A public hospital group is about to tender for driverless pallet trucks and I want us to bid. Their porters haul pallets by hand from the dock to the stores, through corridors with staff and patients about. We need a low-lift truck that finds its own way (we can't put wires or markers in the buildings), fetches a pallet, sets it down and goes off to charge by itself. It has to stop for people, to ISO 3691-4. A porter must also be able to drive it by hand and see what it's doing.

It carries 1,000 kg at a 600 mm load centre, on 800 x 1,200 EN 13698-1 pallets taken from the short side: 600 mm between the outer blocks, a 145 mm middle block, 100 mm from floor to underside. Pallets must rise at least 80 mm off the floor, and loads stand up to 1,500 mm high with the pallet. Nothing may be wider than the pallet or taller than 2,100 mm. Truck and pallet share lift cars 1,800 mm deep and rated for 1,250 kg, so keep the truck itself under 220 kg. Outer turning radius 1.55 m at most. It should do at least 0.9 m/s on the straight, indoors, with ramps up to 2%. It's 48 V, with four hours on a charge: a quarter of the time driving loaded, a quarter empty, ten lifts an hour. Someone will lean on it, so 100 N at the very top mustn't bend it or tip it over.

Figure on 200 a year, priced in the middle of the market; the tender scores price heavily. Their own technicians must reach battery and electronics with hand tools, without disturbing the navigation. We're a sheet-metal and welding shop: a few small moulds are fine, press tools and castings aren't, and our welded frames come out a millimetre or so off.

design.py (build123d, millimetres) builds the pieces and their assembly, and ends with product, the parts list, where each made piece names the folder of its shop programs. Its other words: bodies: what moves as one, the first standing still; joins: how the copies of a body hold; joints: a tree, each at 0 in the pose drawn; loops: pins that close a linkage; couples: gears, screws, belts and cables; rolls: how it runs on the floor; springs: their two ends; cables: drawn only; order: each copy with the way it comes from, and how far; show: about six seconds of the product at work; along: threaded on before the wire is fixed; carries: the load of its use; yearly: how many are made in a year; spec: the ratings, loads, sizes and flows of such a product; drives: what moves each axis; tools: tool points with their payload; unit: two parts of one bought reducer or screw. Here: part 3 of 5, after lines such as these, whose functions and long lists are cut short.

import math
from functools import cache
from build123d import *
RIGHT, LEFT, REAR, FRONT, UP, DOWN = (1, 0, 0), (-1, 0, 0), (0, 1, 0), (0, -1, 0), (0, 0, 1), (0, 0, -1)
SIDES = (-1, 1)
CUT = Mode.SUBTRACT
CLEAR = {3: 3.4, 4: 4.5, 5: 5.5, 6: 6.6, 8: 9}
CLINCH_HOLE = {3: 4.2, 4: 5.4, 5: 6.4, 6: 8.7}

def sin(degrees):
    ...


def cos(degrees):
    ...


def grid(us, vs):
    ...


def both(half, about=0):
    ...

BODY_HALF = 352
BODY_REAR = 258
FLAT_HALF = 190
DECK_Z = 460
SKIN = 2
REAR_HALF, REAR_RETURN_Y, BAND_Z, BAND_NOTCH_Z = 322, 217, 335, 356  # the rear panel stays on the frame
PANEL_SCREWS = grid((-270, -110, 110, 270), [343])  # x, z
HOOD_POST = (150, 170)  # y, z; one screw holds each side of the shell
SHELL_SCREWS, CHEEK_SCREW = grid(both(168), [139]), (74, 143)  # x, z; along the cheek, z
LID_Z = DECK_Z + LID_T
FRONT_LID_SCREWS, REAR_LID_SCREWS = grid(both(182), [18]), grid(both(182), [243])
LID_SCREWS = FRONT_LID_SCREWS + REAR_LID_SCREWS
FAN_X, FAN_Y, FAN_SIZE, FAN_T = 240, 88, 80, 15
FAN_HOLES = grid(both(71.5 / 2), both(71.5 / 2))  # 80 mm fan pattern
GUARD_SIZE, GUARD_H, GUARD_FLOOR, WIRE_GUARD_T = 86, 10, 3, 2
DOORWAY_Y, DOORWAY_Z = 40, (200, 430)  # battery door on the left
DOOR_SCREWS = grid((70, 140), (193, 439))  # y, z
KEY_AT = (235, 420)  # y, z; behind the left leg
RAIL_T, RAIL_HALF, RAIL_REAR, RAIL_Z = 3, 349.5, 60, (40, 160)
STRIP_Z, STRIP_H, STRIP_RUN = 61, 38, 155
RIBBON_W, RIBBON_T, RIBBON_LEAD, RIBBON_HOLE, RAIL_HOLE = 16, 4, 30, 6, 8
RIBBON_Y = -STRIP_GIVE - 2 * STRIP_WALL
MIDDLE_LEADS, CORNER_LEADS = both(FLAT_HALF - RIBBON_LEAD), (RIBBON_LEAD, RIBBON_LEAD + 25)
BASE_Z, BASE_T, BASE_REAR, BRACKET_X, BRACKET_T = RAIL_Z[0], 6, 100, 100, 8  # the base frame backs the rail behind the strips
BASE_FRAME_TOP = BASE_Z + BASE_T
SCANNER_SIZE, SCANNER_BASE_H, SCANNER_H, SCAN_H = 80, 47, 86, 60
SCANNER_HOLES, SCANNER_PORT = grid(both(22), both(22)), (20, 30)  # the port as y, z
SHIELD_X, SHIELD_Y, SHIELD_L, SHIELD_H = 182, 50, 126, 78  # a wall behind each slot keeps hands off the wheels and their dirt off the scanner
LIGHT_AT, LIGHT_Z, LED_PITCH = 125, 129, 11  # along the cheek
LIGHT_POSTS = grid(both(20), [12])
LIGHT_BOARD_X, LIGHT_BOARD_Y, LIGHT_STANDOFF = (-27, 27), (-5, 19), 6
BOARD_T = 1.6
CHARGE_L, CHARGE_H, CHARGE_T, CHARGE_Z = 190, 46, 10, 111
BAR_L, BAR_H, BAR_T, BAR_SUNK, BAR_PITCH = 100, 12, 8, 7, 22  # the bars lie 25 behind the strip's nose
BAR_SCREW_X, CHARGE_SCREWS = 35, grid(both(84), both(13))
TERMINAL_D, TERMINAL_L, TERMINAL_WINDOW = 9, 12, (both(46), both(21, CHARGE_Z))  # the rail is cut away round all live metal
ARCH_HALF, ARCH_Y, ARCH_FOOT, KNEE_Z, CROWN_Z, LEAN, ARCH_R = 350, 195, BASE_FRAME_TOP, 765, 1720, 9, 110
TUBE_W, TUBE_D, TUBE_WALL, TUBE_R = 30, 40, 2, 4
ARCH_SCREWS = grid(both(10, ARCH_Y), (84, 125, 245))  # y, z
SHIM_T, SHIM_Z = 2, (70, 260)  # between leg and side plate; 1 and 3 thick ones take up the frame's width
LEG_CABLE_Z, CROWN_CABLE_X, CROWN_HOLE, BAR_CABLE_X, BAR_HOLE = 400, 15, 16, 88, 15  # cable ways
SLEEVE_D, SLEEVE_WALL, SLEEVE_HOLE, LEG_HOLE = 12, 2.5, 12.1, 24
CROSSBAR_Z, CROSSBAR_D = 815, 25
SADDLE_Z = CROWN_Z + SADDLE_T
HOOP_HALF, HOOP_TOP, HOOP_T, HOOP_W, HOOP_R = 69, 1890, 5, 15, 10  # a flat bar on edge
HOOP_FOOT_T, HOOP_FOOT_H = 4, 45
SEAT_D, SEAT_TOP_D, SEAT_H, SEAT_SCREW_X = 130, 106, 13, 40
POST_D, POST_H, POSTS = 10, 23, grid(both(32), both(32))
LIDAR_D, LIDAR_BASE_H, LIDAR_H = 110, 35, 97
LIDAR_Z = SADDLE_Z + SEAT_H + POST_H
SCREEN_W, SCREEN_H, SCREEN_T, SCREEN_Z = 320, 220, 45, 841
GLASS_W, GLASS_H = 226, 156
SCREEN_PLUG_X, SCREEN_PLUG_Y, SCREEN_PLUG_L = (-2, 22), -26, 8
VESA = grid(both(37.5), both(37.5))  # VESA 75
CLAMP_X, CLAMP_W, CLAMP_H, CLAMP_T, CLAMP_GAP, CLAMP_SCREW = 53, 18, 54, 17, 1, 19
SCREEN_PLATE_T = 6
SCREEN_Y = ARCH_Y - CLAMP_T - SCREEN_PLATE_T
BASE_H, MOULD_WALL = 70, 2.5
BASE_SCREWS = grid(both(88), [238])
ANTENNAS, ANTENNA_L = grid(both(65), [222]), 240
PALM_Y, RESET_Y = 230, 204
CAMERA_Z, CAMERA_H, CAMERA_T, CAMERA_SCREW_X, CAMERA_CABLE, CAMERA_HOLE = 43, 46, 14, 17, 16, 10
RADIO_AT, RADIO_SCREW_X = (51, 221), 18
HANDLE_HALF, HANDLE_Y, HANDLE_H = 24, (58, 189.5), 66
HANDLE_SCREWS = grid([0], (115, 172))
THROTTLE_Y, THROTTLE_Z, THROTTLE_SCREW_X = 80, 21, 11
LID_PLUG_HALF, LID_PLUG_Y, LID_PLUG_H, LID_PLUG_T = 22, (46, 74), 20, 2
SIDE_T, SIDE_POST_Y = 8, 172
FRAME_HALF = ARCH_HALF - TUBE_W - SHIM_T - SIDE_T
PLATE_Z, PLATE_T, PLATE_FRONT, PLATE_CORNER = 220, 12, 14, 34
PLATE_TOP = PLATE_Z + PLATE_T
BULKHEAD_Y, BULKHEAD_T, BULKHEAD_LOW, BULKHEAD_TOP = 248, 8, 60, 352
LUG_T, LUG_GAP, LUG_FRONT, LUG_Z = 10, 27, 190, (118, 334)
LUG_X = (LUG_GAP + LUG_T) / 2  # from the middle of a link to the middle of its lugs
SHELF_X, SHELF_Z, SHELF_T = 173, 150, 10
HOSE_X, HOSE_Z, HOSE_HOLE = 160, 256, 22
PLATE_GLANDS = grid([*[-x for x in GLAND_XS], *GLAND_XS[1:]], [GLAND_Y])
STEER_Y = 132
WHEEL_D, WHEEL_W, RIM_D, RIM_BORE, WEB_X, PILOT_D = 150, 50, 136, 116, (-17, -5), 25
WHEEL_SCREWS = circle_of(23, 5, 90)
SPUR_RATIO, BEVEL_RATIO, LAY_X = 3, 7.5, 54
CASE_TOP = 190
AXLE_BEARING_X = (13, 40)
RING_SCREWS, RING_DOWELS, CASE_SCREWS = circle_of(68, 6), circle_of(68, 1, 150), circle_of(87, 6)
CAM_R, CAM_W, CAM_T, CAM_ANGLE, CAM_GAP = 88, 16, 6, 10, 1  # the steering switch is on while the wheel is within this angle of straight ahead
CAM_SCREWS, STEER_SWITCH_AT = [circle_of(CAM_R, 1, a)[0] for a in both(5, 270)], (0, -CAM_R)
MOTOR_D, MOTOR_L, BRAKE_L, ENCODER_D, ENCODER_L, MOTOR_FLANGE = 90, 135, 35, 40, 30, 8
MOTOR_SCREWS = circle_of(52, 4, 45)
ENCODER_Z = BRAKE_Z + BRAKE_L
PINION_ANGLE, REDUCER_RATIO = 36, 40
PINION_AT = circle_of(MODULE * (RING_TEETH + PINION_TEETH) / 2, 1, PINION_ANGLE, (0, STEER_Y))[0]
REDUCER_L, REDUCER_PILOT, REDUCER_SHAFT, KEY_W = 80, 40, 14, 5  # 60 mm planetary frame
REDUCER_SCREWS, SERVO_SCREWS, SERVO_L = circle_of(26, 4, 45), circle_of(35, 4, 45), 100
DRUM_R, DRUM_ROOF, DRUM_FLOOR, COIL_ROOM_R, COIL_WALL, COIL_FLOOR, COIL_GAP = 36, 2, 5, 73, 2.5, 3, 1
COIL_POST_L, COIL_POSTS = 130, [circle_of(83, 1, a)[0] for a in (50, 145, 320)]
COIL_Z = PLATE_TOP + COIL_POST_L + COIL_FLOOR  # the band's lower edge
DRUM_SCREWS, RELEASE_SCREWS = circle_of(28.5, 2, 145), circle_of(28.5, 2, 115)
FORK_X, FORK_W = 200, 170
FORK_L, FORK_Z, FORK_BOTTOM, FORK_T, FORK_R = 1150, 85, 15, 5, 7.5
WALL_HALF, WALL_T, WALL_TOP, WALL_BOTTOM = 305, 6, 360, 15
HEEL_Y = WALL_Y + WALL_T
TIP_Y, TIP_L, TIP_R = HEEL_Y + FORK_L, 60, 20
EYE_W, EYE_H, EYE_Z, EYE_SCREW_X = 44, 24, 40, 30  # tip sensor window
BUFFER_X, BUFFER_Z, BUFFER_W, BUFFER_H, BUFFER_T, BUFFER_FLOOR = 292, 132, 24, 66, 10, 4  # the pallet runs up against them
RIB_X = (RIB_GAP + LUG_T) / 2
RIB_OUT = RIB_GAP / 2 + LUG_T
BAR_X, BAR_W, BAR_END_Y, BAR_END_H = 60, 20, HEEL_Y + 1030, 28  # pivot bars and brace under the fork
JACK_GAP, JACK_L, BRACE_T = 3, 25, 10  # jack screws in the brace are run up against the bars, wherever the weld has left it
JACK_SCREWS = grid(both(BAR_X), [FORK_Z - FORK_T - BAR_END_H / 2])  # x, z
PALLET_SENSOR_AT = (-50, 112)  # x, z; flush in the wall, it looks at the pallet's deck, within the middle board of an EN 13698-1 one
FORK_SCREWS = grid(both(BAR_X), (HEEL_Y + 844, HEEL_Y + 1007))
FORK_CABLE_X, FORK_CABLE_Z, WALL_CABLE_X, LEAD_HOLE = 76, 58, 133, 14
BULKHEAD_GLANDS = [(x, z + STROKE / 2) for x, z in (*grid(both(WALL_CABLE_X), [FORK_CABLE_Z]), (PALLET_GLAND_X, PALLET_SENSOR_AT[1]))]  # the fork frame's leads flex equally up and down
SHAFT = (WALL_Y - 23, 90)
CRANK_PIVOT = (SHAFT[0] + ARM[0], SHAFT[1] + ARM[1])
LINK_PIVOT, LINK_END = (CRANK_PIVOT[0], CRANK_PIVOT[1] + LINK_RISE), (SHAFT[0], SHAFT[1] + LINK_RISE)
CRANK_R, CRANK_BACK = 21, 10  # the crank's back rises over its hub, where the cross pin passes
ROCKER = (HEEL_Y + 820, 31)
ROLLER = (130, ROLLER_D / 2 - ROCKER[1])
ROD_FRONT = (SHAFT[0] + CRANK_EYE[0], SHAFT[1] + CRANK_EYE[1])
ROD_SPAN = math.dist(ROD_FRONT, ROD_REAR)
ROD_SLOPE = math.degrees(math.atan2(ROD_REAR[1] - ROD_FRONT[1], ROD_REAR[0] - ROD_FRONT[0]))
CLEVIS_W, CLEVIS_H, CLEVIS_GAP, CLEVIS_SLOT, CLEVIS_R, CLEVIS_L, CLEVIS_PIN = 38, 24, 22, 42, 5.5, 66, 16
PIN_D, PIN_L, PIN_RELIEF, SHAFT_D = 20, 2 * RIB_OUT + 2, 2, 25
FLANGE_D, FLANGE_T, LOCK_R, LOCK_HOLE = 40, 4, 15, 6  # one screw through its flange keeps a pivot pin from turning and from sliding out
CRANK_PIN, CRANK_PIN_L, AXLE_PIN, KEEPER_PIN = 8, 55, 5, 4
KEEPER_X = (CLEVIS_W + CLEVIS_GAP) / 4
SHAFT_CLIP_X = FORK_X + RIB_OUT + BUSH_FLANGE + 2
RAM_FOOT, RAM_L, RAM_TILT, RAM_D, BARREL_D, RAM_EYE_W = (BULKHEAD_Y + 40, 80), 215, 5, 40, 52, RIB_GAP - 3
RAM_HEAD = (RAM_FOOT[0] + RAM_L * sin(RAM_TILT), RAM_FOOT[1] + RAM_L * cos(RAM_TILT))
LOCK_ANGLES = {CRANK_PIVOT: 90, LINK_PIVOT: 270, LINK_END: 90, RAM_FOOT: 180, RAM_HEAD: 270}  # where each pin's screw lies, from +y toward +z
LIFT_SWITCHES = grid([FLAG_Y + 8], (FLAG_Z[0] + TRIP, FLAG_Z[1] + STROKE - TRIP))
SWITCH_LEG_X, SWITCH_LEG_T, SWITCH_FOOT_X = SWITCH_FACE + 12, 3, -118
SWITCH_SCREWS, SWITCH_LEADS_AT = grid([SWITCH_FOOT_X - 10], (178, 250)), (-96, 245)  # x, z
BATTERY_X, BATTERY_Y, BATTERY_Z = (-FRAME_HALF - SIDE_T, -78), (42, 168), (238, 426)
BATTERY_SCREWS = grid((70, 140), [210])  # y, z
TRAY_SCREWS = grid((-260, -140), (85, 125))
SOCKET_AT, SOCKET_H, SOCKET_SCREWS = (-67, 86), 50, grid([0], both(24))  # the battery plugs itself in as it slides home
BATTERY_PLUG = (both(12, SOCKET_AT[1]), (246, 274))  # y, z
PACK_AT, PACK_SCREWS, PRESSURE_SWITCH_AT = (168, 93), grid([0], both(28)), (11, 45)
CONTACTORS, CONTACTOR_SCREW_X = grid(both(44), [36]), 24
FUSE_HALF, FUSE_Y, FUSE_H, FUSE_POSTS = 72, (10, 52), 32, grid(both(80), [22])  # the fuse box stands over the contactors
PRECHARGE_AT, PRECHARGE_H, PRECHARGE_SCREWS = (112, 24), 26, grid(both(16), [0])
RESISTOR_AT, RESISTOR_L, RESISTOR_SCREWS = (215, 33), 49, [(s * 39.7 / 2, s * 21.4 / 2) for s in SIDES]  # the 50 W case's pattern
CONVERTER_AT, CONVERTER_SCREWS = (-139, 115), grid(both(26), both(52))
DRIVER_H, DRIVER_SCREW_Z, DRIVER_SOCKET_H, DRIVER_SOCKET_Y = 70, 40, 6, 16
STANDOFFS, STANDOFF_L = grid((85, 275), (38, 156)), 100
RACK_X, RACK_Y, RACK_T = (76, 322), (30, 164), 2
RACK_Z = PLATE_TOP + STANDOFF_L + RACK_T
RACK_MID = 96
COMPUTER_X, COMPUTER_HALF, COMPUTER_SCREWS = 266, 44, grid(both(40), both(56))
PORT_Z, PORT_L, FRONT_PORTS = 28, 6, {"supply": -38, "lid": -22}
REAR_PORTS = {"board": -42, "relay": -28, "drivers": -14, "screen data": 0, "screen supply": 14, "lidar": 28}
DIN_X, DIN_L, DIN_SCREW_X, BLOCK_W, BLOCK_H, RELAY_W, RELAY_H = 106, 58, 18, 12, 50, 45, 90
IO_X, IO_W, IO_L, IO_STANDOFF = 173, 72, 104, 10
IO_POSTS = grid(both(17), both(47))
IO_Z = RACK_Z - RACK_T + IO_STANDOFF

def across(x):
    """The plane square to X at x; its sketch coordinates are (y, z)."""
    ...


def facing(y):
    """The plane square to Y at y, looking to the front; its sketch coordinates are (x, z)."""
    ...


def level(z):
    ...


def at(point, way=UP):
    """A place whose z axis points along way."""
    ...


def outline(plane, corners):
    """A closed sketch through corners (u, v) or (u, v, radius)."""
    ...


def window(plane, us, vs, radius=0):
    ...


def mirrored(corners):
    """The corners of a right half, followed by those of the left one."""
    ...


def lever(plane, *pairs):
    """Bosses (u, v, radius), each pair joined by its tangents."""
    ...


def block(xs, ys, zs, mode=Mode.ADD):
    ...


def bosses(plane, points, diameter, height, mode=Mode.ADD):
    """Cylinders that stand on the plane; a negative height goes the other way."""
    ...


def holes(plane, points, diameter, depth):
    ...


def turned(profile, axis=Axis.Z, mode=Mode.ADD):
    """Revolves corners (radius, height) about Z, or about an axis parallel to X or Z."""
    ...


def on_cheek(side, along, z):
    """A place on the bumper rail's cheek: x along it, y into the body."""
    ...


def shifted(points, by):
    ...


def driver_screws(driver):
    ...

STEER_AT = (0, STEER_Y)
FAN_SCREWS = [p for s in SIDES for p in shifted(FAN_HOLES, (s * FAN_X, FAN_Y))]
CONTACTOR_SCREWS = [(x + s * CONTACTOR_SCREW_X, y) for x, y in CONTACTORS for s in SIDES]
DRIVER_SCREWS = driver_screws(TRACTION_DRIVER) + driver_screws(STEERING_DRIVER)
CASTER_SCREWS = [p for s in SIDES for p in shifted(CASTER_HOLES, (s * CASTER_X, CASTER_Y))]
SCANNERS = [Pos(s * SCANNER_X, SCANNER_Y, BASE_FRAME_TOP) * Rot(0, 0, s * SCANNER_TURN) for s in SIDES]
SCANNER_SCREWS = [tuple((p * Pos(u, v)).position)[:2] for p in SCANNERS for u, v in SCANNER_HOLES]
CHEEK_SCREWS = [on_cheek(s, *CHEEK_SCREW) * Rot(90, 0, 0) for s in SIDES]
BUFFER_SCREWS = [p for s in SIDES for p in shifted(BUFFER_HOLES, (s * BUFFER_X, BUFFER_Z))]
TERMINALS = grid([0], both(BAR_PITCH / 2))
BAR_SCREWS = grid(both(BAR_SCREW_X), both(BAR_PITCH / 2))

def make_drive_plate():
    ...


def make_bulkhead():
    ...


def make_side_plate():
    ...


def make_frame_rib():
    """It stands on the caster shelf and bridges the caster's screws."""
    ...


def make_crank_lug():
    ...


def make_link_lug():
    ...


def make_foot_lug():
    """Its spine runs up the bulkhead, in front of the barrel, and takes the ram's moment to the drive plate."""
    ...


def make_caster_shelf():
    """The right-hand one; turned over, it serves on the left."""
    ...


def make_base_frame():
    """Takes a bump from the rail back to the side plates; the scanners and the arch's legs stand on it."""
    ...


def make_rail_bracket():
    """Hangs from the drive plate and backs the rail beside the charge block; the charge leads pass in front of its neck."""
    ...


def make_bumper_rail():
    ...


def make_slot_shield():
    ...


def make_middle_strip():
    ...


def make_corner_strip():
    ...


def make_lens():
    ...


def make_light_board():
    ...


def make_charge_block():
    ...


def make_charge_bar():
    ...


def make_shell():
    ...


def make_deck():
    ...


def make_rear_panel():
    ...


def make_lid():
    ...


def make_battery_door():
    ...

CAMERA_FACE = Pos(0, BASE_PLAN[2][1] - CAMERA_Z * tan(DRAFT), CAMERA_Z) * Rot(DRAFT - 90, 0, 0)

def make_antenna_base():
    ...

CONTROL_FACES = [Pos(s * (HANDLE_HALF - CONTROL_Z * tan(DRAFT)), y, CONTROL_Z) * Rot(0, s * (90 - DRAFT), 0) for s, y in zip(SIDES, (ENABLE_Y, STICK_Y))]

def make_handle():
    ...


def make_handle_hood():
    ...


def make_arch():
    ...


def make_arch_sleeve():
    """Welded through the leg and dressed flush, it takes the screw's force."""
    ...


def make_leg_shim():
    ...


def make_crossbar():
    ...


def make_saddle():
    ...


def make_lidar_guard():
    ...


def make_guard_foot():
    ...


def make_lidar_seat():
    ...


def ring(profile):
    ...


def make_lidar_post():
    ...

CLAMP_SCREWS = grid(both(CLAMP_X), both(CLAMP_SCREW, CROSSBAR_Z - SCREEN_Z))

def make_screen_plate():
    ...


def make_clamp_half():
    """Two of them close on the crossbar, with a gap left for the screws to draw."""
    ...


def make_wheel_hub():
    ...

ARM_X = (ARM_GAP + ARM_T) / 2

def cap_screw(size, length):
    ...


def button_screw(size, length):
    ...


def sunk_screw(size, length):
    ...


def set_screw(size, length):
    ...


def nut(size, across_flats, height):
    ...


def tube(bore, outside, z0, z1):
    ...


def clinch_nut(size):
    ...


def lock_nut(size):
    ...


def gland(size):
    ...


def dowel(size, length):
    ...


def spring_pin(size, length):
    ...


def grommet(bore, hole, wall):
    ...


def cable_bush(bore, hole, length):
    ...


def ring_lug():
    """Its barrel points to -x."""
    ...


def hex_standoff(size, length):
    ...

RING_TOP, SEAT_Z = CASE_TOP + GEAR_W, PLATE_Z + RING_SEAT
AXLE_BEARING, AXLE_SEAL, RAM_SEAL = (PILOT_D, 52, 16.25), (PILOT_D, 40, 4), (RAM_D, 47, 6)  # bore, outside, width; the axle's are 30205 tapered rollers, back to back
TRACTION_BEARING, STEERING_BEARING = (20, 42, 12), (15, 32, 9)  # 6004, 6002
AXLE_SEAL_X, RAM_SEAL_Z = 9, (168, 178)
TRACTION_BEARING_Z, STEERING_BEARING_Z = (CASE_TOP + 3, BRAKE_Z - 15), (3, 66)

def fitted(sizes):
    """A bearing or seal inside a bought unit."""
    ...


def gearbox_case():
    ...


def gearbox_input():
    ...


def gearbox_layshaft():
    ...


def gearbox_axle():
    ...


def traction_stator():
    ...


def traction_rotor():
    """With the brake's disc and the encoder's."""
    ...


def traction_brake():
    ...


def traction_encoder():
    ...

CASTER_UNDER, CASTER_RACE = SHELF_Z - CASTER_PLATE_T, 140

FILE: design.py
def cylinder_ram():
    with BuildPart() as part:
        turned([(0, 36), (22, 36), (22, 46), (RAM_D / 2, 46), (RAM_D / 2, RAM_L - 24), (14, RAM_L - 20), (14, RAM_L - 11), (0, RAM_L - 11)])
        bosses(across(-RAM_EYE_W / 2), [(0, RAM_L)], 36, RAM_EYE_W)
        holes(across(-RAM_EYE_W / 2), [(0, RAM_L)], PIN_D, RAM_EYE_W)
    return part.part


def power_pack():
    with BuildPart() as part:
        block(both(20), both(45), (0, 90))
        turned([(0, -90), (42, -90, 10), (42, -20), (0, -20)], Axis((0, 0, 46), RIGHT))  # 0.3 l tank
        turned([(0, 20), (40, 20), (40, 138, 6), (0, 138)], Axis((0, 0, 46), RIGHT))  # motor
        bosses(facing(0), [(-30, 68)], 18, -82)  # filler elbow, out from under the electronics plate
        bosses(level(58), [(-30, 82)], 20, 40)
        bosses(facing(-45), [(0, 76)], 16, 10)  # relief valve under a sealed cap
        bosses(facing(45), [PRESSURE_SWITCH_AT], 16, -32)
        bosses(facing(45), [(0, 72)], 30, -32)  # lowering solenoid
        bosses(facing(45), [(HOSE_X - PACK_AT[0], HOSE_Z - PLATE_TOP)], 18, -15)
        block((28, 70), (-50, -25), (56, 76))  # terminal box
        holes(level(0), PACK_SCREWS, 8, 16)
    return part.part


# ---------------------------------------------------------------- bought electrics


def battery():
    (x0, x1), (y0, y1), (z0, z1) = BATTERY_X, BATTERY_Y, BATTERY_Z
    with BuildPart() as part:
        extrude(window(across(x0), BATTERY_Y, BATTERY_Z, 4), x1 - x0)
        for y in (y0 + 5, y1 - 17):
            block((x0 + 2, x1), (y, y + 12), (PLATE_TOP + SKIN, z0))
        extrude(window(across(x0), BATTERY_Y, (DOORWAY_Z[0] + 2, z1), 4), -3)
        holes(across(x0), BATTERY_SCREWS, CLEAR[6], -3)
        block((x0 - 26, x0), (y0 + 15, y1 - 15), (330, 342))  # grip
        block((x0 - 19, x0 - 3), (y0 + 23, y1 - 23), (330, 342), CUT)
        extrude(window(across(x1), *BATTERY_PLUG, 3), 12, taper=5)  # blind-mate plug for power, charge and data
    return part.part


def battery_socket():
    with BuildPart() as part:
        block(both(10.5), both(18), (0, SOCKET_H))
        extrude(window(level(0), both(6), both(29), 3), 3)
        holes(level(0), SOCKET_SCREWS, CLEAR[4], 3)
        mouth = [both(14), both(16, sum(BATTERY_PLUG[1]) / 2 - PLATE_TOP)]
        extrude(window(across(-10.5), *mouth, 4), 12, taper=12, mode=CUT)
    return part.part


def servo_driver(driver):
    x, _, width, depth = driver
    top = DRIVER_H / 2
    with BuildPart() as part:
        block(both(width / 2), (-3, 0), both(DRIVER_SCREW_Z + 6))
        block(both(width / 2), (-depth, 0), both(top))
        block(both(width / 2 - 20), both(11, 2 - DRIVER_SOCKET_Y), (top, top + DRIVER_SOCKET_H))  # row of keyed sockets
        for k in range(-3, 3):
            block(both(3, k * width / 8), (-depth, 5 - depth), both(top - 12), CUT)
        holes(facing(0), shifted(driver_screws(driver), (-x, -driver[1])), CLEAR[4], 3)
    return part.part


def fuse_box():
    with BuildPart() as part:
        extrude(window(level(0), both(FUSE_HALF), FUSE_Y, 2), FUSE_H)
        extrude(window(level(0), both(FUSE_POSTS[1][0] + 6), both(6, FUSE_POSTS[1][1]), 3), 3)
        holes(level(0), FUSE_POSTS, CLEAR[5], 3)
    return part.part


def precharge_relay():
    with BuildPart() as part:
        extrude(window(level(0), both(21), both(7), 2), 3)
        extrude(window(level(0), both(11), both(9), 2), PRECHARGE_H)
        holes(level(0), PRECHARGE_SCREWS, CLEAR[4], 3)
    return part.part

def precharge_resistor():
    with BuildPart() as part:
        block(both(RESISTOR_L / 2), both(7), (0, 15))
        for x, y in RESISTOR_SCREWS:
            extrude(window(level(0), both(4.5, x), sorted((0, 1.3 * y))), 2)
        bosses(across(-RESISTOR_L / 2 - 8), [(0, 8)], 6, RESISTOR_L + 16)  # terminals
        holes(level(0), RESISTOR_SCREWS, 3.2, 2)
    return part.part


def lid_plug():
    """Every lead of the lid passes through it; it hangs on the throttle's screws."""
    with BuildPart() as part:
        extrude(window(level(0), both(LID_PLUG_HALF), LID_PLUG_Y, 2), -LID_PLUG_H)
        extrude(window(level(0), both(THROTTLE_SCREW_X + 5), (LID_PLUG_Y[0], THROTTLE_Y + 5), 2), -LID_PLUG_T)
        holes(level(0), grid(both(THROTTLE_SCREW_X), [THROTTLE_Y]), CLEAR[3], -LID_PLUG_T)
    return part.part


def scanner():
    """It looks toward -y and has a port on either side; the window round its head lies in the scan plane."""
    r = SCANNER_SIZE / 2
    with BuildPart() as part:
        with BuildSketch():
            Circle(r)
            add(outline(Plane.XY, mirrored([(r, 0), (r, r, 8)])))
        extrude(amount=SCANNER_BASE_H)
        turned([(0, SCANNER_BASE_H), (31, SCANNER_BASE_H), (36, SCANNER_H - 8), (36, SCANNER_H, 3), (0, SCANNER_H)])
        bosses(across(-r - PORT_L), [SCANNER_PORT], 12, SCANNER_SIZE + 2 * PORT_L)
        holes(level(0), SCANNER_HOLES, 5, 9)
    return part.part


def contactor():
    with BuildPart() as part:
        extrude(window(level(0), both(18), both(18), 4), 56)
        extrude(window(level(0), both(CONTACTOR_SCREW_X + 5), both(7), 3), 3)
        holes(level(0), grid(both(CONTACTOR_SCREW_X), [0]), CLEAR[4], 3)
        bosses(level(56), grid(both(10), [0]), 12, 8)
    return part.part


def converter():
    with BuildPart() as part:
        extrude(window(level(0), both(33), both(58), 3), -3)
        extrude(window(level(0), both(33), both(46), 3), -30)
        block(both(14), (46, 46 + PORT_L), (-24, -10))  # keyed socket
        holes(level(0), CONVERTER_SCREWS, CLEAR[4], -3)
    return part.part


def computer():
    with BuildPart() as part:
        extrude(window(level(0), both(53), both(COMPUTER_HALF), 5), 52)
        for k in range(-4, 5):
            block(both(50), both(2.5, 8 * k), (44, 52), CUT)
        for x in both(COMPUTER_SCREWS[-1][0]):
            extrude(window(level(0), both(7, x), both(COMPUTER_SCREWS[-1][1] + 6), 3), 3)
        holes(level(0), COMPUTER_SCREWS, CLEAR[4], 3)
        bosses(facing(-COMPUTER_HALF), grid(FRONT_PORTS.values(), [PORT_Z]), 10, PORT_L)  # M8 sockets
        bosses(facing(COMPUTER_HALF), grid(REAR_PORTS.values(), [PORT_Z]), 10, -PORT_L)
    return part.part


DIN_SECTION = [(13.5, 0), (13.5, 6.5), (17.5, 6.5), (17.5, 7.5), (12.5, 7.5), (12.5, 1)]  # EN 60715, 35 x 7.5


def din_rail():
    with BuildPart() as part:
        extrude(outline(across(0), mirrored(DIN_SECTION)), DIN_L / 2, both=True)
        holes(level(0), grid(both(DIN_SCREW_X), [0]), CLEAR[4], 1)
    return part.part


def din_module(width, height):
    half = [(17.5, 7.5), (17.5, 6.5), (16, 6.5), (16, 3), (48, 3), (48, height - 25), (26, height - 25), (26, height)]
    with BuildPart() as part:
        extrude(outline(across(0), mirrored(half)), width / 2, both=True)
    return part.part


def fan():
    with BuildPart() as part:
        extrude(window(level(0), both(FAN_SIZE / 2), both(FAN_SIZE / 2), 4), -FAN_T)
        holes(level(0), [(0, 0)], FAN_SIZE - 4, -FAN_T)
        holes(level(0), FAN_HOLES, CLEAR[4], -FAN_T)
        bosses(level(-1), [(0, 0)], 30, 1 - FAN_T)
        block(both(FAN_SIZE / 2), both(1.5), (-FAN_T, 2 - FAN_T))
        block(both(1.5), both(FAN_SIZE / 2), (-FAN_T, 2 - FAN_T))
        with Locations(*[Rot(0, 0, 360 * k / 7) * Pos(24, 0, -6.5) * Rot(30, 0, 0) for k in range(7)]):
            Box(24, 15, 1)
    return part.part


def fan_guard():
    with BuildPart() as part:
        extrude(window(level(0), both(GUARD_SIZE / 2), both(GUARD_SIZE / 2), 4), GUARD_H)
        holes(level(0), [(0, 0)], FAN_SIZE - 4, GUARD_H)
        with BuildSketch(level(GUARD_H)):
            for r in (32, 24):
                Circle(r + 2)
                Circle(r - 2, mode=CUT)
            Circle(16)
            for angle in (0, 45, 90, 135):
                Rectangle(FAN_SIZE - 2, 3, rotation=angle)
        extrude(amount=-3)
        holes(level(0), FAN_HOLES, CLEAR[4], GUARD_H)
        holes(level(GUARD_FLOOR), FAN_HOLES, 9, GUARD_H)
    return part.part


def wire_guard():
    with BuildPart() as part:
        with BuildSketch():
            for r in (37, 29, 21, 13):
                Circle(r + 1)
                Circle(r - 1, mode=CUT)
            for angle in (45, 135):
                Rectangle(math.dist(FAN_HOLES[0], FAN_HOLES[-1]), 2, rotation=angle)
            with Locations(*FAN_HOLES):
                Circle(4.2)
                Circle(CLEAR[4] / 2, mode=CUT)
        extrude(amount=-WIRE_GUARD_T)
    return part.part


def screen_case():
    with BuildPart() as part:
        extrude(window(facing(-14), both(SCREEN_W / 2), both(SCREEN_H / 2), 14), SCREEN_T - 14)
        fillet(part.edges().group_by(Axis.Y)[0], 3)
        extrude(window(facing(0), both(SCREEN_W / 2 - 16), both(SCREEN_H / 2 - 12), 10), 14)
        extrude(window(facing(-SCREEN_T), both(GLASS_W / 2), both(GLASS_H / 2)), -2, mode=CUT)
        bosses(level(-SCREEN_H / 2), grid(SCREEN_PLUG_X, [SCREEN_PLUG_Y]), 13, -SCREEN_PLUG_L)
        holes(facing(0), VESA, 4, 8)
    return part.part


def screen_glass():
    with BuildPart() as part:
        extrude(window(facing(0.5 - SCREEN_T), both(GLASS_W / 2), both(GLASS_H / 2)), -1.5)
    return part.part


def lidar_base():
    with BuildPart() as part:
        turned([(0, 0), (LIDAR_D / 2, 0, 3), (LIDAR_D / 2, LIDAR_BASE_H), (0, LIDAR_BASE_H)])
        holes(level(0), POSTS, 5, 11)
        bosses(level(0), [(CROWN_CABLE_X, 0)], 12, -12)
    return part.part


def lidar_hood():
    r = LIDAR_D / 2 - 3
    return ring([(0, LIDAR_BASE_H), (r, LIDAR_BASE_H), (r, LIDAR_H - 6), (r + 1, LIDAR_H - 6), (r + 1, LIDAR_H, 3), (0, LIDAR_H)])


def antenna():
    return ring([(0, -11), (4, -11), (4, 0), (5.5, 0), (5.5, 10), (7, 12), (7, 42), (9.5, 46), (9.5, 130), (8, ANTENNA_L, 6), (0, ANTENNA_L)])


def panel_device(head):
    """A 22 mm device: contact block, thread and bezel, then the head's corners."""
    return ring([(0, -42), (10, -42), (10, -12), (11, -12), (11, 0), (14.5, 0), (14.5, 5), *head])


def palm_button():
    return panel_device([(11, 5), (11, 8), (21, 8, 2), (21, 32, 18), (0, 32)])


def key_switch():
    with BuildPart() as part:
        add(panel_device([(10, 5), (10, 8), (0, 8)]))
        block(both(1), both(4), (5, 8), CUT)
    return part.part


def small_device(head):
    """A 12 mm device: body, thread and bezel, then the head's corners."""
    return ring([(0, -18), (5, -18), (5, -10), (6, -10), (6, 0), (9, 0), (9, 3), *head])


def push_button():
    return small_device([(6, 3), (6, 5, 1), (0, 5)])


def thumb_stick():
    return small_device([(3, 5), (3, 8), (6.5, 9), (6.5, 12, 1), (0, 12)])


def camera():
    with BuildPart() as part:
        extrude(window(level(0), both(22), both(CAMERA_H / 2), 5), CAMERA_T)
        holes(level(CAMERA_T), grid([0], both(11)), 15, -2)
        holes(level(0), grid(both(CAMERA_SCREW_X), [0]), CLEAR[3], CAMERA_T)
        holes(level(CAMERA_T), grid(both(CAMERA_SCREW_X), [0]), 6.5, -3)
    return part.part


def radio():
    with BuildPart() as part:
        extrude(window(level(0), both(25), both(17), 3), 20)
        holes(level(0), grid(both(RADIO_SCREW_X), [0]), 3, 7)
    return part.part


def throttle_case():
    with BuildPart() as part:
        extrude(window(level(0), both(17), both(14), 3), THROTTLE_Z + 14)
        holes(across(-17), [(0, THROTTLE_Z)], 8.1, 34)
        holes(across(-5), [(0, THROTTLE_Z)], 16, 10)
        holes(level(0), grid(both(THROTTLE_SCREW_X), [0]), 3, 7)
    return part.part


def throttle_wheels():
    x = HANDLE_HALF + 2
    half = [(0, x + 9), (10, x + 9), (12, x + 14), (18, x + 14, 3), (18, x), (4, x), (4, 4.9), (7.5, 4.9)]
    with BuildPart() as part:
        turned(half + [(c[0], -c[1], *c[2:]) for c in reversed(half)], Axis.X)
        for s in SIDES:
            extrude(lever(across(s * x), ((-15, 0, 3), (-23, 0, 2))), s * 12)  # thumb rib
    return part.part


def tip_sensor():
    with BuildPart() as part:
        extrude(window(facing(-1), both(EYE_W / 2 - 0.5), both(EYE_H / 2 - 0.5), 3), 34)
        block(both(EYE_SCREW_X + 6), (-FORK_T - 7, -FORK_T), both(8))
        holes(facing(-FORK_T), grid(both(EYE_SCREW_X), [0]), 4, 7)
        holes(facing(-1), grid(both(8), [0]), 11, 1)
        bosses(facing(-35), [(0, 0)], 10, PORT_L)  # M8 socket: the sensor is changed without its lead
    return part.part


SWITCH_L = 40


def barrel_sensor():
    """M12 x 1; its face is the origin."""
    return ring([(0, 0), (6, 0), (6, SWITCH_L - 6), (4.5, SWITCH_L - 6), (4.5, SWITCH_L), (0, SWITCH_L)])


def ribbon(length):
    with BuildPart() as part:
        block(both(length / 2), (RIBBON_Y - RIBBON_T, RIBBON_Y), both(RIBBON_W / 2))
    return part.part


# ---------------------------------------------------------------- where things sit

FLIP = Rot(180, 0, 0)
STEER = Pos(*STEER_AT, 0)
WHEEL = at((0, STEER_Y, WHEEL_D / 2), RIGHT)
REDUCER = Pos(*PINION_AT, PLATE_TOP)
PINION = REDUCER * Rot(0, 0, PINION_ANGLE + 180)
SERVO = REDUCER * Pos(0, 0, REDUCER_L)
CHARGE = Pos(0, SKIN, CHARGE_Z) * Rot(90, 0, 0)
LIGHTS = [on_cheek(s, LIGHT_AT, LIGHT_Z) * Rot(90, 0, 0) for s in SIDES]
RIBBON_PORTS = [place * Pos(0, RAIL_T, 0) * Rot(90, 0, 0) for place in [Pos(x, SKIN, STRIP_Z) for x in MIDDLE_LEADS] + [on_cheek(s, along, STRIP_Z) for s in SIDES for along in CORNER_LEADS]]
SCREEN = Pos(0, SCREEN_Y, SCREEN_Z)
SCREEN_PLATE = SCREEN * Pos(0, SCREEN_PLATE_T, 0) * Rot(90, 0, 0)
CAMERA = Pos(0, 0, LID_Z) * CAMERA_FACE
RODS = [Pos(s * FORK_X, *ROD_FRONT) * Rot(ROD_SLOPE, 0, 0) for s in SIDES]
CLEVISES = [p * end for p in RODS for end in (Pos(), Pos(0, ROD_SPAN, 0) * Rot(0, 0, 180))]
ROLLER_AT = (ROCKER[0] + ROLLER[0], ROCKER[1] + ROLLER[1])
ROLLERS = [at((s * FORK_X, *ROLLER_AT), RIGHT) for s in SIDES]
LUG_OUT = LUG_GAP / 2 + LUG_T
CYLINDER = Pos(0, *RAM_FOOT) * Rot(-RAM_TILT, 0, 0)
BASE_TOP = LID_Z + BASE_H
CONTROLS = [Pos(0, 0, LID_Z) * face for face in CONTROL_FACES]
STEER_SWITCH = STEER * Pos(*STEER_SWITCH_AT, RING_TOP + CAM_T + CAM_GAP)
PALLET_SENSOR = at((PALLET_SENSOR_AT[0], HEEL_Y, PALLET_SENSOR_AT[1]), FRONT)
FUSE_Z = PLATE_TOP + STANDOFF_L
POST_L = BODY_HALF - SKIN - FRAME_HALF - SIDE_T
JACKS = [at((s * FORK_X + x, BAR_END_Y, z), REAR) for s in SIDES for x, z in JACK_SCREWS]
LUG_SEATS = [CHARGE * Pos(u, v, CHARGE_T - BAR_SUNK - TERMINAL_L) * FLIP for u, v in TERMINALS]


def on_level(points, z, way=UP, by=(0, 0)):
    return [at((x, y, z), way) for x, y in shifted(points, by)]


def on_side(points, x, way):
    return [at((x, y, z), way) for y, z in points]


def inward(points, half):
    """Pairs of places on both links, half to each side of the link's middle and pointing at it."""
    return [at((s * FORK_X + k * half, *p), (-k, 0, 0)) for s in SIDES for p in points for k in SIDES]


def pin_place(x, s, pivot):
    """The pin points to side s, and its x axis at the lock screw."""
    angle = LOCK_ANGLES[pivot]
    return Location(Plane((x, *pivot), x_dir=(0, cos(angle), sin(angle)), z_dir=(s, 0, 0)))


PINS = [pin_place(s * (FORK_X - out), s, pivot) for pivot, out in ((CRANK_PIVOT, LUG_OUT), (LINK_PIVOT, LUG_OUT), (LINK_END, RIB_OUT)) for s in SIDES]
PINS += [pin_place(-RIB_OUT, 1, pivot) for pivot in (RAM_FOOT, RAM_HEAD)]
SHAFT_CLIPS = [at((s * (SHAFT_CLIP_X + 0.05), *SHAFT), (s, 0, 0)) for s in SIDES]
SLEEVES = on_side(ARCH_SCREWS, TUBE_W - ARCH_HALF, LEFT) + on_side(ARCH_SCREWS, ARCH_HALF - TUBE_W, RIGHT)
WASHERS = {4: (9, 0.8), 5: (10, 1)}  # ISO 7089: outside, thickness

# Fasteners: name: (standard, places); the z axis of a place is the way that the part comes from.
# Screws and plain nuts on the drive unit, casters, pins, forks and arch are set with medium thread locker.
FASTENERS = {
    "Light standoff": (f"STANDOFF M3x{LIGHT_STANDOFF}", [p * Pos(u, v, 0) * FLIP for p in LIGHTS for u, v in LIGHT_POSTS]),
    "Light screw": ("ISO4762 M3x6", [p * Pos(u, v, -LIGHT_STANDOFF - BOARD_T) * FLIP for p in LIGHTS for u, v in LIGHT_POSTS]),
    "Bar screw": ("ISO4762 M5x10", [CHARGE * Pos(u, v, 0) * FLIP for u, v in BAR_SCREWS]),
    "Terminal washer": ("ISO7089 M5", [p * Pos(0, 0, 1) for p in LUG_SEATS]),
    "Terminal screw": ("ISO4762 M5x20", [p * Pos(0, 0, 2) for p in LUG_SEATS]),
    "Block nut": ("CLINCH M5", [CHARGE * Pos(u, v, -RAIL_T) * FLIP for u, v in CHARGE_SCREWS]),
    "Block screw": ("ISO10642 M5x16", [CHARGE * Pos(u, v, CHARGE_T) for u, v in CHARGE_SCREWS]),
    "Scanner screw": ("ISO4762 M5x12", on_level(SCANNER_SCREWS, BASE_Z, DOWN)),
    "Caster screw": ("ISO4762 M8x16", on_level(CASTER_SCREWS, CASTER_UNDER, DOWN)),
    "Reducer screw": ("ISO4762 M5x20", on_level(REDUCER_SCREWS, PLATE_Z, DOWN, PINION_AT)),
    "Servo screw": ("ISO4762 M5x16", on_level(SERVO_SCREWS, PLATE_TOP + REDUCER_L + 6, UP, PINION_AT)),
    "Pinion screw": ("ISO4762 M5x12", on_level([PINION_AT], CASE_TOP - 2, DOWN)),
    "Motor screw": ("ISO4762 M5x16", on_level(MOTOR_SCREWS, CASE_TOP + MOTOR_FLANGE, UP, STEER_AT)),
    "Case screw": ("ISO4762 M8x25", on_level(CASE_SCREWS, RING_TOP - 9, UP, STEER_AT)),
    "Cam screw": ("ISO10642 M4x12", on_level(CAM_SCREWS, RING_TOP + CAM_T, UP, STEER_AT)),
    "Drum washer": ("ISO7089 M4", on_level(DRUM_SCREWS, ENCODER_Z + DRUM_FLOOR, UP, STEER_AT)),
    "Drum screw": ("ISO4762 M4x12", on_level(DRUM_SCREWS, ENCODER_Z + DRUM_FLOOR + WASHERS[4][1], UP, STEER_AT)),
    "Coil screw": ("ISO7380 M5x10", on_level(COIL_POSTS, COIL_Z, UP, STEER_AT)),
    "Ring dowel": ("ISO2338 6x20", on_level(RING_DOWELS, SEAT_Z - 10, UP, STEER_AT)),
    "Ring screw": ("ISO4762 M8x25", on_level(RING_SCREWS, PLATE_TOP, UP, STEER_AT)),
    "Wheel screw": ("ISO4762 M8x20", [WHEEL * Pos(u, v, WEB_X[0]) * FLIP for u, v in WHEEL_SCREWS]),
    "Switch nut": ("ISO4035 M12x1", on_level([STEER_SWITCH_AT], PLATE_TOP, UP, STEER_AT) + on_side(LIFT_SWITCHES, SWITCH_LEG_X, LEFT) + on_side(LIFT_SWITCHES, SWITCH_LEG_X + SWITCH_LEG_T, RIGHT)),
    "Bracket screw": ("ISO4762 M5x10", [at((x, BULKHEAD_Y + BULKHEAD_T + SWITCH_LEG_T, z), REAR) for x, z in SWITCH_SCREWS]),
    "Pack screw": ("ISO4762 M8x25", on_level(PACK_SCREWS, PLATE_Z, DOWN, PACK_AT)),
    "Contactor screw": ("ISO4762 M4x12", on_level(CONTACTOR_SCREWS, PLATE_TOP + 3)),
    "Socket screw": ("ISO4762 M4x12", on_level(SOCKET_SCREWS, PLATE_TOP + 3, UP, SOCKET_AT)),
    "Relay screw": ("ISO4762 M4x12", on_level(PRECHARGE_SCREWS, PLATE_TOP + 3, UP, PRECHARGE_AT)),
    "Resistor screw": ("ISO4762 M3x8", on_level(RESISTOR_SCREWS, PLATE_TOP + 2, UP, RESISTOR_AT)),
    "Converter screw": ("ISO4762 M4x12", on_level(CONVERTER_SCREWS, PLATE_Z - 3, DOWN, CONVERTER_AT)),
    "Driver screw": ("ISO4762 M4x10", [at((x, BULKHEAD_Y - 3, z), FRONT) for x, z in DRIVER_SCREWS]),
    "Tray screw": ("ISO7380 M5x10", on_level(TRAY_SCREWS, PLATE_TOP + SKIN)),
    "Battery screw": ("ISO4762 M6x12", on_side(BATTERY_SCREWS, BATTERY_X[0] - 3, LEFT)),
    "Plate screw": ("ISO7380 M5x10", on_level(STANDOFFS, RACK_Z) + on_level(FUSE_POSTS, FUSE_Z + 3)),
    "Computer nut": ("CLINCH M4", on_level(COMPUTER_SCREWS, RACK_Z - RACK_T, DOWN, (COMPUTER_X, RACK_MID))),
    "Computer screw": ("ISO7380 M4x8", on_level(COMPUTER_SCREWS, RACK_Z + 3, UP, (COMPUTER_X, RACK_MID))),
    "Board standoff": (f"STANDOFF M3x{IO_STANDOFF}", on_level(IO_POSTS, RACK_Z - RACK_T, UP, (IO_X, RACK_MID))),
    "Board screw": ("ISO4762 M3x8", on_level(IO_POSTS, IO_Z + BOARD_T, UP, (IO_X, RACK_MID))),
    "Rail nut": ("CLINCH M4", on_level(grid(both(DIN_SCREW_X, DIN_X), [RACK_MID]), RACK_Z - RACK_T, DOWN)),
    "Rail screw": ("ISO7380 M4x6", on_level(grid(both(DIN_SCREW_X, DIN_X), [RACK_MID]), RACK_Z + 1)),
    "Panel screw": ("ISO7380 M5x8", [at((x, BODY_REAR, z), REAR) for x, z in PANEL_SCREWS]),
    "Lid nut": ("CLINCH M5", on_level(FRONT_LID_SCREWS, DECK_Z - SKIN, DOWN) + on_level(REAR_LID_SCREWS, DECK_Z - 2 * SKIN, DOWN)),
    "Lid screw": ("ISO7380 M5x12", on_level(LID_SCREWS, LID_Z)),
    "Door nut": ("CLINCH M4", on_side(DOOR_SCREWS, SKIN - BODY_HALF, RIGHT)),
    "Door screw": ("ISO7380 M4x8", on_side(DOOR_SCREWS, -BODY_HALF - SKIN, LEFT)),
    "Fan screw": ("ISO7380 M4x30", on_level(FAN_SCREWS, DECK_Z + GUARD_FLOOR)),
    "Fan nut": ("ISO10511 M4", on_level(FAN_SCREWS, DECK_Z - SKIN - FAN_T - WIRE_GUARD_T, DOWN)),
    "Shell nut": ("CLINCH M4", [at((x, SKIN + RAIL_T, z), REAR) for x, z in SHELL_SCREWS] + [p * Pos(0, 0, -RAIL_T) * FLIP for p in CHEEK_SCREWS]),
    "Shell screw": ("ISO7380 M4x8", [at((x, 0, z), FRONT) for x, z in SHELL_SCREWS] + [p * Pos(0, 0, SKIN) for p in CHEEK_SCREWS]),
    "Side screw": ("ISO7380 M4x8", [at((s * BODY_HALF, *HOOD_POST), (s, 0, 0)) for s in SIDES]),
    "Arch screw": ("ISO4762 M6x40", on_side(ARCH_SCREWS, -ARCH_HALF, LEFT) + on_side(ARCH_SCREWS, ARCH_HALF, RIGHT)),
    "Seat nut": ("CLINCH M6", on_level(grid(both(SEAT_SCREW_X), [ARCH_Y]), CROWN_Z, DOWN)),
    "Seat screw": ("ISO10642 M6x20", on_level(grid(both(SEAT_SCREW_X), [ARCH_Y]), SADDLE_Z + SEAT_H)),
    "Lidar screw": ("ISO4762 M5x45", on_level(POSTS, SADDLE_Z, DOWN, (0, ARCH_Y))),
    "Screen screw": ("ISO4762 M4x12", [SCREEN_PLATE * Pos(u, v, 0) * FLIP for u, v in VESA]),
    "Clamp washer": ("ISO7089 M5", [SCREEN_PLATE * Pos(u, v, -2 * CLAMP_T) * FLIP for u, v in CLAMP_SCREWS]),
    "Clamp screw": ("ISO4762 M5x40", [SCREEN_PLATE * Pos(u, v, -2 * CLAMP_T - 1) * FLIP for u, v in CLAMP_SCREWS]),
    "Cover nut": ("CLINCH M5", on_level(BASE_SCREWS + HANDLE_SCREWS, DECK_Z, DOWN)),
    "Base screw": ("ISO4762 M5x75", on_level(BASE_SCREWS, BASE_TOP)),
    "Antenna nut": ("ISO4035 M8", on_level(ANTENNAS, BASE_TOP - MOULD_WALL, DOWN)),
    "Reset nut": ("ISO4035 M12x1", on_level([(0, RESET_Y)], BASE_TOP - MOULD_WALL, DOWN)),
    "Control nut": ("ISO4035 M12x1", [p * Pos(0, 0, -MOULD_WALL) * FLIP for p in CONTROLS]),
    "Camera screw": ("ISO4762 M3x20", [CAMERA * Pos(u, 0, CAMERA_T - 3) for u in both(CAMERA_SCREW_X)]),
    "Camera nut": ("ISO10511 M3", [CAMERA * Pos(u, 0, -MOULD_WALL) * FLIP for u in both(CAMERA_SCREW_X)]),
    "Radio screw": ("ISO4762 M3x8", on_level(grid(both(RADIO_SCREW_X), [0]), DECK_Z, DOWN, RADIO_AT)),
    "Throttle screw": ("ISO4762 M3x10", on_level(grid(both(THROTTLE_SCREW_X), [THROTTLE_Y]), DECK_Z - LID_PLUG_T, DOWN)),
    "Handle screw": ("ISO4762 M5x75", on_level(HANDLE_SCREWS, LID_Z + HANDLE_H + SKIN)),
    "Fork screw": ("ISO10642 M6x16", [p for s in SIDES for p in on_level(FORK_SCREWS, FORK_Z, UP, (s * FORK_X, 0))]),
    "Jack screw": (f"ISO4026 M10x{JACK_L}", [p * Pos(0, 0, JACK_L) for p in JACKS]),
    "Jack nut": ("ISO4035 M10", [p * Pos(0, 0, JACK_GAP + BRACE_T) for p in JACKS]),
    "Sensor nut": ("ISO4035 M12x1", [PALLET_SENSOR * Pos(0, 0, WALL_T)]),
    "Sensor screw": ("ISO10642 M4x12", [at((s * FORK_X + x, TIP_Y, EYE_Z), REAR) for s in SIDES for x in both(EYE_SCREW_X)]),
    "Buffer screw": ("ISO7380 M6x10", [at((x, HEEL_Y + BUFFER_FLOOR, z), REAR) for x, z in BUFFER_SCREWS]),
    "Lock screw": ("ISO4762 M5x12", [p * Pos(LOCK_R, 0, -FLANGE_T) * FLIP for p in PINS]),
    "Bar pin": (f"ISO8752 {AXLE_PIN}x32", [at((s * FORK_X + BAR_X, ROCKER[0], ROCKER[1] + 16), DOWN) for s in SIDES]),
    "Crank pin": (f"ISO8752 {CRANK_PIN}x{CRANK_PIN_L}", on_level(grid(both(FORK_X), [SHAFT[0]]), SHAFT[1] + CRANK_R + CRANK_BACK - CRANK_PIN_L)),
    "Axle pin": (f"ISO8752 {AXLE_PIN}x36", [at((s * FORK_X + x, ROLLER_AT[0], ROLLER_AT[1] - 18)) for s in SIDES for x in both(ARM_X)]),
    "Keeper pin": (f"ISO8752 {KEEPER_PIN}x{CLEVIS_H}", [p * Pos(KEEPER_X, 0, -CLEVIS_H / 2) for p in CLEVISES]),
    "Rod nut": ("ISO4035 M16", [p * at((0, CLEVIS_L, 0), REAR) for p in CLEVISES[0::2]]),
    "Fine rod nut": ("ISO4035 M16x1.5", [p * at((0, CLEVIS_L, 0), REAR) for p in CLEVISES[1::2]]),
    "Plate gland": ("GLAND M12", on_level(PLATE_GLANDS, PLATE_TOP)),
    "Bulkhead gland": ("GLAND M12", [at((x, BULKHEAD_Y, z), FRONT) for x, z in BULKHEAD_GLANDS]),
    "Wall gland": ("GLAND M12", [at((x, HEEL_Y, FORK_CABLE_Z), REAR) for x in both(WALL_CABLE_X)]),
}
NUTS = {"ISO4035 M8": (8, 13, 4), "ISO4035 M10": (10, 16, 5), "ISO4035 M12x1": (12, 18, 6), "ISO4035 M16": (16, 24, 8), "ISO4035 M16x1.5": (16, 24, 8)}

def fasteners(name):
    standard, places = FASTENERS[name]
    kind, size = standard.split()
    numbers = [float(n) for n in size.lstrip("M").split("x")]
    builders = {"ISO4762": cap_screw, "ISO7380": button_screw, "ISO10642": sunk_screw, "ISO2338": dowel, "ISO8752": spring_pin, "CLINCH": clinch_nut, "ISO10511": lock_nut, "GLAND": gland,
                "ISO4026": set_screw, "ISO7089": lambda d: tube(d + 0.3, WASHERS[d][0], 0, WASHERS[d][1]), "STANDOFF": lambda d, length: tube(d, CLINCH_HOLE[d], 0, length)}
    shape = nut(*NUTS[standard]) if standard in NUTS else builders[kind](*numbers)
    return copies(shape, places)


def copies(shape, places):
    return [place * shape for place in places]


def pair(shape, x, y=0, z=0):
    return copies(shape, [Pos(s * x, y, z) for s in SIDES])


if __name__ == "__main__":
    assembly = Compound(children=[
        Pos(0, 0, PLATE_Z) * make_drive_plate(),  # Drive plate-1
        Pos(0, BULKHEAD_Y, 0) * make_bulkhead(),  # Bulkhead-1
        *pair(make_side_plate(), FRAME_HALF + SIDE_T / 2),  # Side plate
        *pair(make_frame_rib(), FORK_X - LUG_X),  # Frame rib
        *pair(make_crank_lug(), FORK_X + LUG_X),  # Crank lug
        *copies(make_link_lug(), [Pos(s * FORK_X + x, 0, 0) for s in SIDES for x in both(LUG_X)]),  # Link lug
        *pair(make_foot_lug(), RIB_X),  # Foot lug
        *copies(make_caster_shelf(), [Pos(0, 0, SHELF_Z + SHELF_T) * Rot(0, 180, 0), Pos(0, 0, SHELF_Z)]),  # Caster shelf
        *pair(make_rail_bracket(), BRACKET_X),  # Rail bracket
        Pos(0, 0, BASE_Z) * make_base_frame(),  # Base frame-1
        make_bumper_rail(),  # Bumper rail-1
        *pair(make_slot_shield(), SHIELD_X, SHIELD_Y, BASE_FRAME_TOP),  # Slot shield
        *copies(scanner(), SCANNERS),  # Safety scanner
        Pos(0, SKIN, STRIP_Z) * make_middle_strip(),  # Middle strip-1
        *copies(make_corner_strip(), [on_cheek(-1, 0, STRIP_Z) * Rot(0, 180, 0), on_cheek(1, 0, STRIP_Z)]),  # Corner strip
        Pos(0, SKIN, STRIP_Z) * ribbon(2 * FLAT_HALF - 10),  # Middle ribbon-1
        *copies(ribbon(STRIP_RUN - 10), [on_cheek(s, STRIP_RUN / 2, STRIP_Z) for s in SIDES]),  # Corner ribbon
        *copies(cable_bush(5, RAIL_HOLE, RAIL_T), RIBBON_PORTS),  # Ribbon bush
        *copies(make_lens(), LIGHTS),  # Lens
        *copies(make_light_board(), [p * Pos(0, 0, -LIGHT_STANDOFF - BOARD_T) for p in LIGHTS]),  # Light board
        CHARGE * make_charge_block(),  # Charge block-1
        *copies(make_charge_bar(), [CHARGE * Pos(0, v, CHARGE_T - BAR_SUNK) for v in both(BAR_PITCH / 2)]),  # Charge bar
        *copies(tube(5.3, TERMINAL_D, -TERMINAL_L, 0), LUG_SEATS),  # Terminal sleeve
        *copies(ring_lug(), LUG_SEATS),  # Ring lug
        make_shell(),  # Shell-1
        make_deck(),  # Deck-1
        make_rear_panel(),  # Rear panel-1
        *copies(hex_standoff(4, POST_L), [at((s * (FRAME_HALF + SIDE_T), *HOOD_POST), (s, 0, 0)) for s in SIDES]),  # Hood post
        Pos(0, 0, DECK_Z) * make_lid(),  # Lid-1
        Pos(-BODY_HALF - SKIN, 0, 0) * make_battery_door(),  # Battery door-1
        *pair(fan(), FAN_X, FAN_Y, DECK_Z - SKIN),  # Fan
        *pair(fan_guard(), FAN_X, FAN_Y, DECK_Z),  # Fan guard
        *pair(wire_guard(), FAN_X, FAN_Y, DECK_Z - SKIN - FAN_T),  # Wire guard
        at((-REAR_HALF, *KEY_AT), LEFT) * key_switch(),  # Key switch-1
        *copies(nut(22, 26, 4), on_side([KEY_AT], SKIN - REAR_HALF, RIGHT) + on_level([(0, PALM_Y)], BASE_TOP - MOULD_WALL, DOWN)),  # Panel nut
        Pos(0, 0, LID_Z) * make_antenna_base(),  # Antenna base-1
        *copies(antenna(), on_level(ANTENNAS, BASE_TOP)),  # Antenna
        Pos(0, PALM_Y, BASE_TOP) * palm_button(),  # Palm button-1
        Pos(0, RESET_Y, BASE_TOP) * push_button(),  # Reset button-1
        CAMERA * camera(),  # Pallet camera-1
        Pos(*RADIO_AT, LID_Z) * radio(),  # Radio-1
        Pos(0, 0, LID_Z) * make_handle(),  # Handle-1
        Pos(0, 0, LID_Z + HANDLE_H) * make_handle_hood(),  # Handle hood-1
        Pos(0, THROTTLE_Y, LID_Z) * throttle_case(),  # Throttle case-1
        Pos(0, THROTTLE_Y, LID_Z + THROTTLE_Z) * throttle_wheels(),  # Thumb wheels-1
        CONTROLS[0] * push_button(),  # Enable button-1
        CONTROLS[1] * thumb_stick(),  # Thumb stick-1
        Pos(0, 0, DECK_Z) * lid_plug(),  # Lid plug-1
        Pos(0, ARCH_Y, 0) * make_arch(),  # Arch-1
        *pair(make_leg_shim(), FRAME_HALF + SIDE_T + SHIM_T / 2),  # Leg shim
        *copies(make_arch_sleeve(), SLEEVES),  # Arch sleeve
        at((ARCH_HALF - TUBE_W + TUBE_WALL / 2, ARCH_Y, LEG_CABLE_Z), RIGHT) * grommet(18, LEG_HOLE, TUBE_WALL),  # Leg grommet-1
        Pos(0, ARCH_Y, CROSSBAR_Z) * make_crossbar(),  # Crossbar-1
        Pos(BAR_CABLE_X, ARCH_Y, CROSSBAR_Z - CROSSBAR_D / 2) * cable_bush(12, BAR_HOLE, 6),  # Cable bush-1
        Pos(0, ARCH_Y, CROWN_Z) * make_saddle(),  # Saddle-1
        Pos(0, ARCH_Y, SADDLE_Z) * make_lidar_guard(),  # Lidar guard-1
        *pair(make_guard_foot(), HOOP_HALF + (HOOP_T + HOOP_FOOT_T) / 2, ARCH_Y, SADDLE_Z),  # Guard foot
        Pos(0, ARCH_Y, SADDLE_Z) * make_lidar_seat(),  # Lidar seat-1
        *copies(make_lidar_post(), on_level(POSTS, SADDLE_Z + SEAT_H, UP, (0, ARCH_Y))),  # Lidar post
        Pos(0, ARCH_Y, LIDAR_Z) * lidar_base(),  # Lidar base-1
        Pos(0, ARCH_Y, LIDAR_Z) * lidar_hood(),  # Lidar hood-1
        SCREEN * screen_case(),  # Screen-1
        SCREEN * screen_glass(),  # Screen glass-1
        SCREEN_PLATE * make_screen_plate(),  # Screen plate-1
        *copies(make_clamp_half(), [Pos(s * CLAMP_X, ARCH_Y, CROSSBAR_Z) * Rot(a, 0, 0) * Rot(0, 90, 0) for a in (180, 0) for s in SIDES]),  # Clamp half
        STEER * gearbox_case(),  # Gearbox case-1
        STEER * gearbox_input(),  # Gearbox input-1
        STEER * Pos(LAY_X, 0, 0) * gearbox_layshaft(),  # Gearbox layshaft-1
        WHEEL * gearbox_axle(),  # Gearbox axle-1
        *copies(fitted(AXLE_BEARING), [WHEEL * Pos(0, 0, x) for x in AXLE_BEARING_X]),  # Axle bearing
        WHEEL * Pos(0, 0, AXLE_SEAL_X) * fitted(AXLE_SEAL),  # Axle seal-1
        *copies(fitted(TRACTION_BEARING), [STEER * Pos(0, 0, z) for z in TRACTION_BEARING_Z]),  # Traction bearing
        STEER * traction_stator(),  # Traction stator-1
        STEER * traction_rotor(),  # Traction rotor-1
        STEER * traction_brake(),  # Traction brake-1
        STEER * traction_encoder(),  # Traction encoder-1
        WHEEL * make_wheel_hub(),  # Wheel hub-1
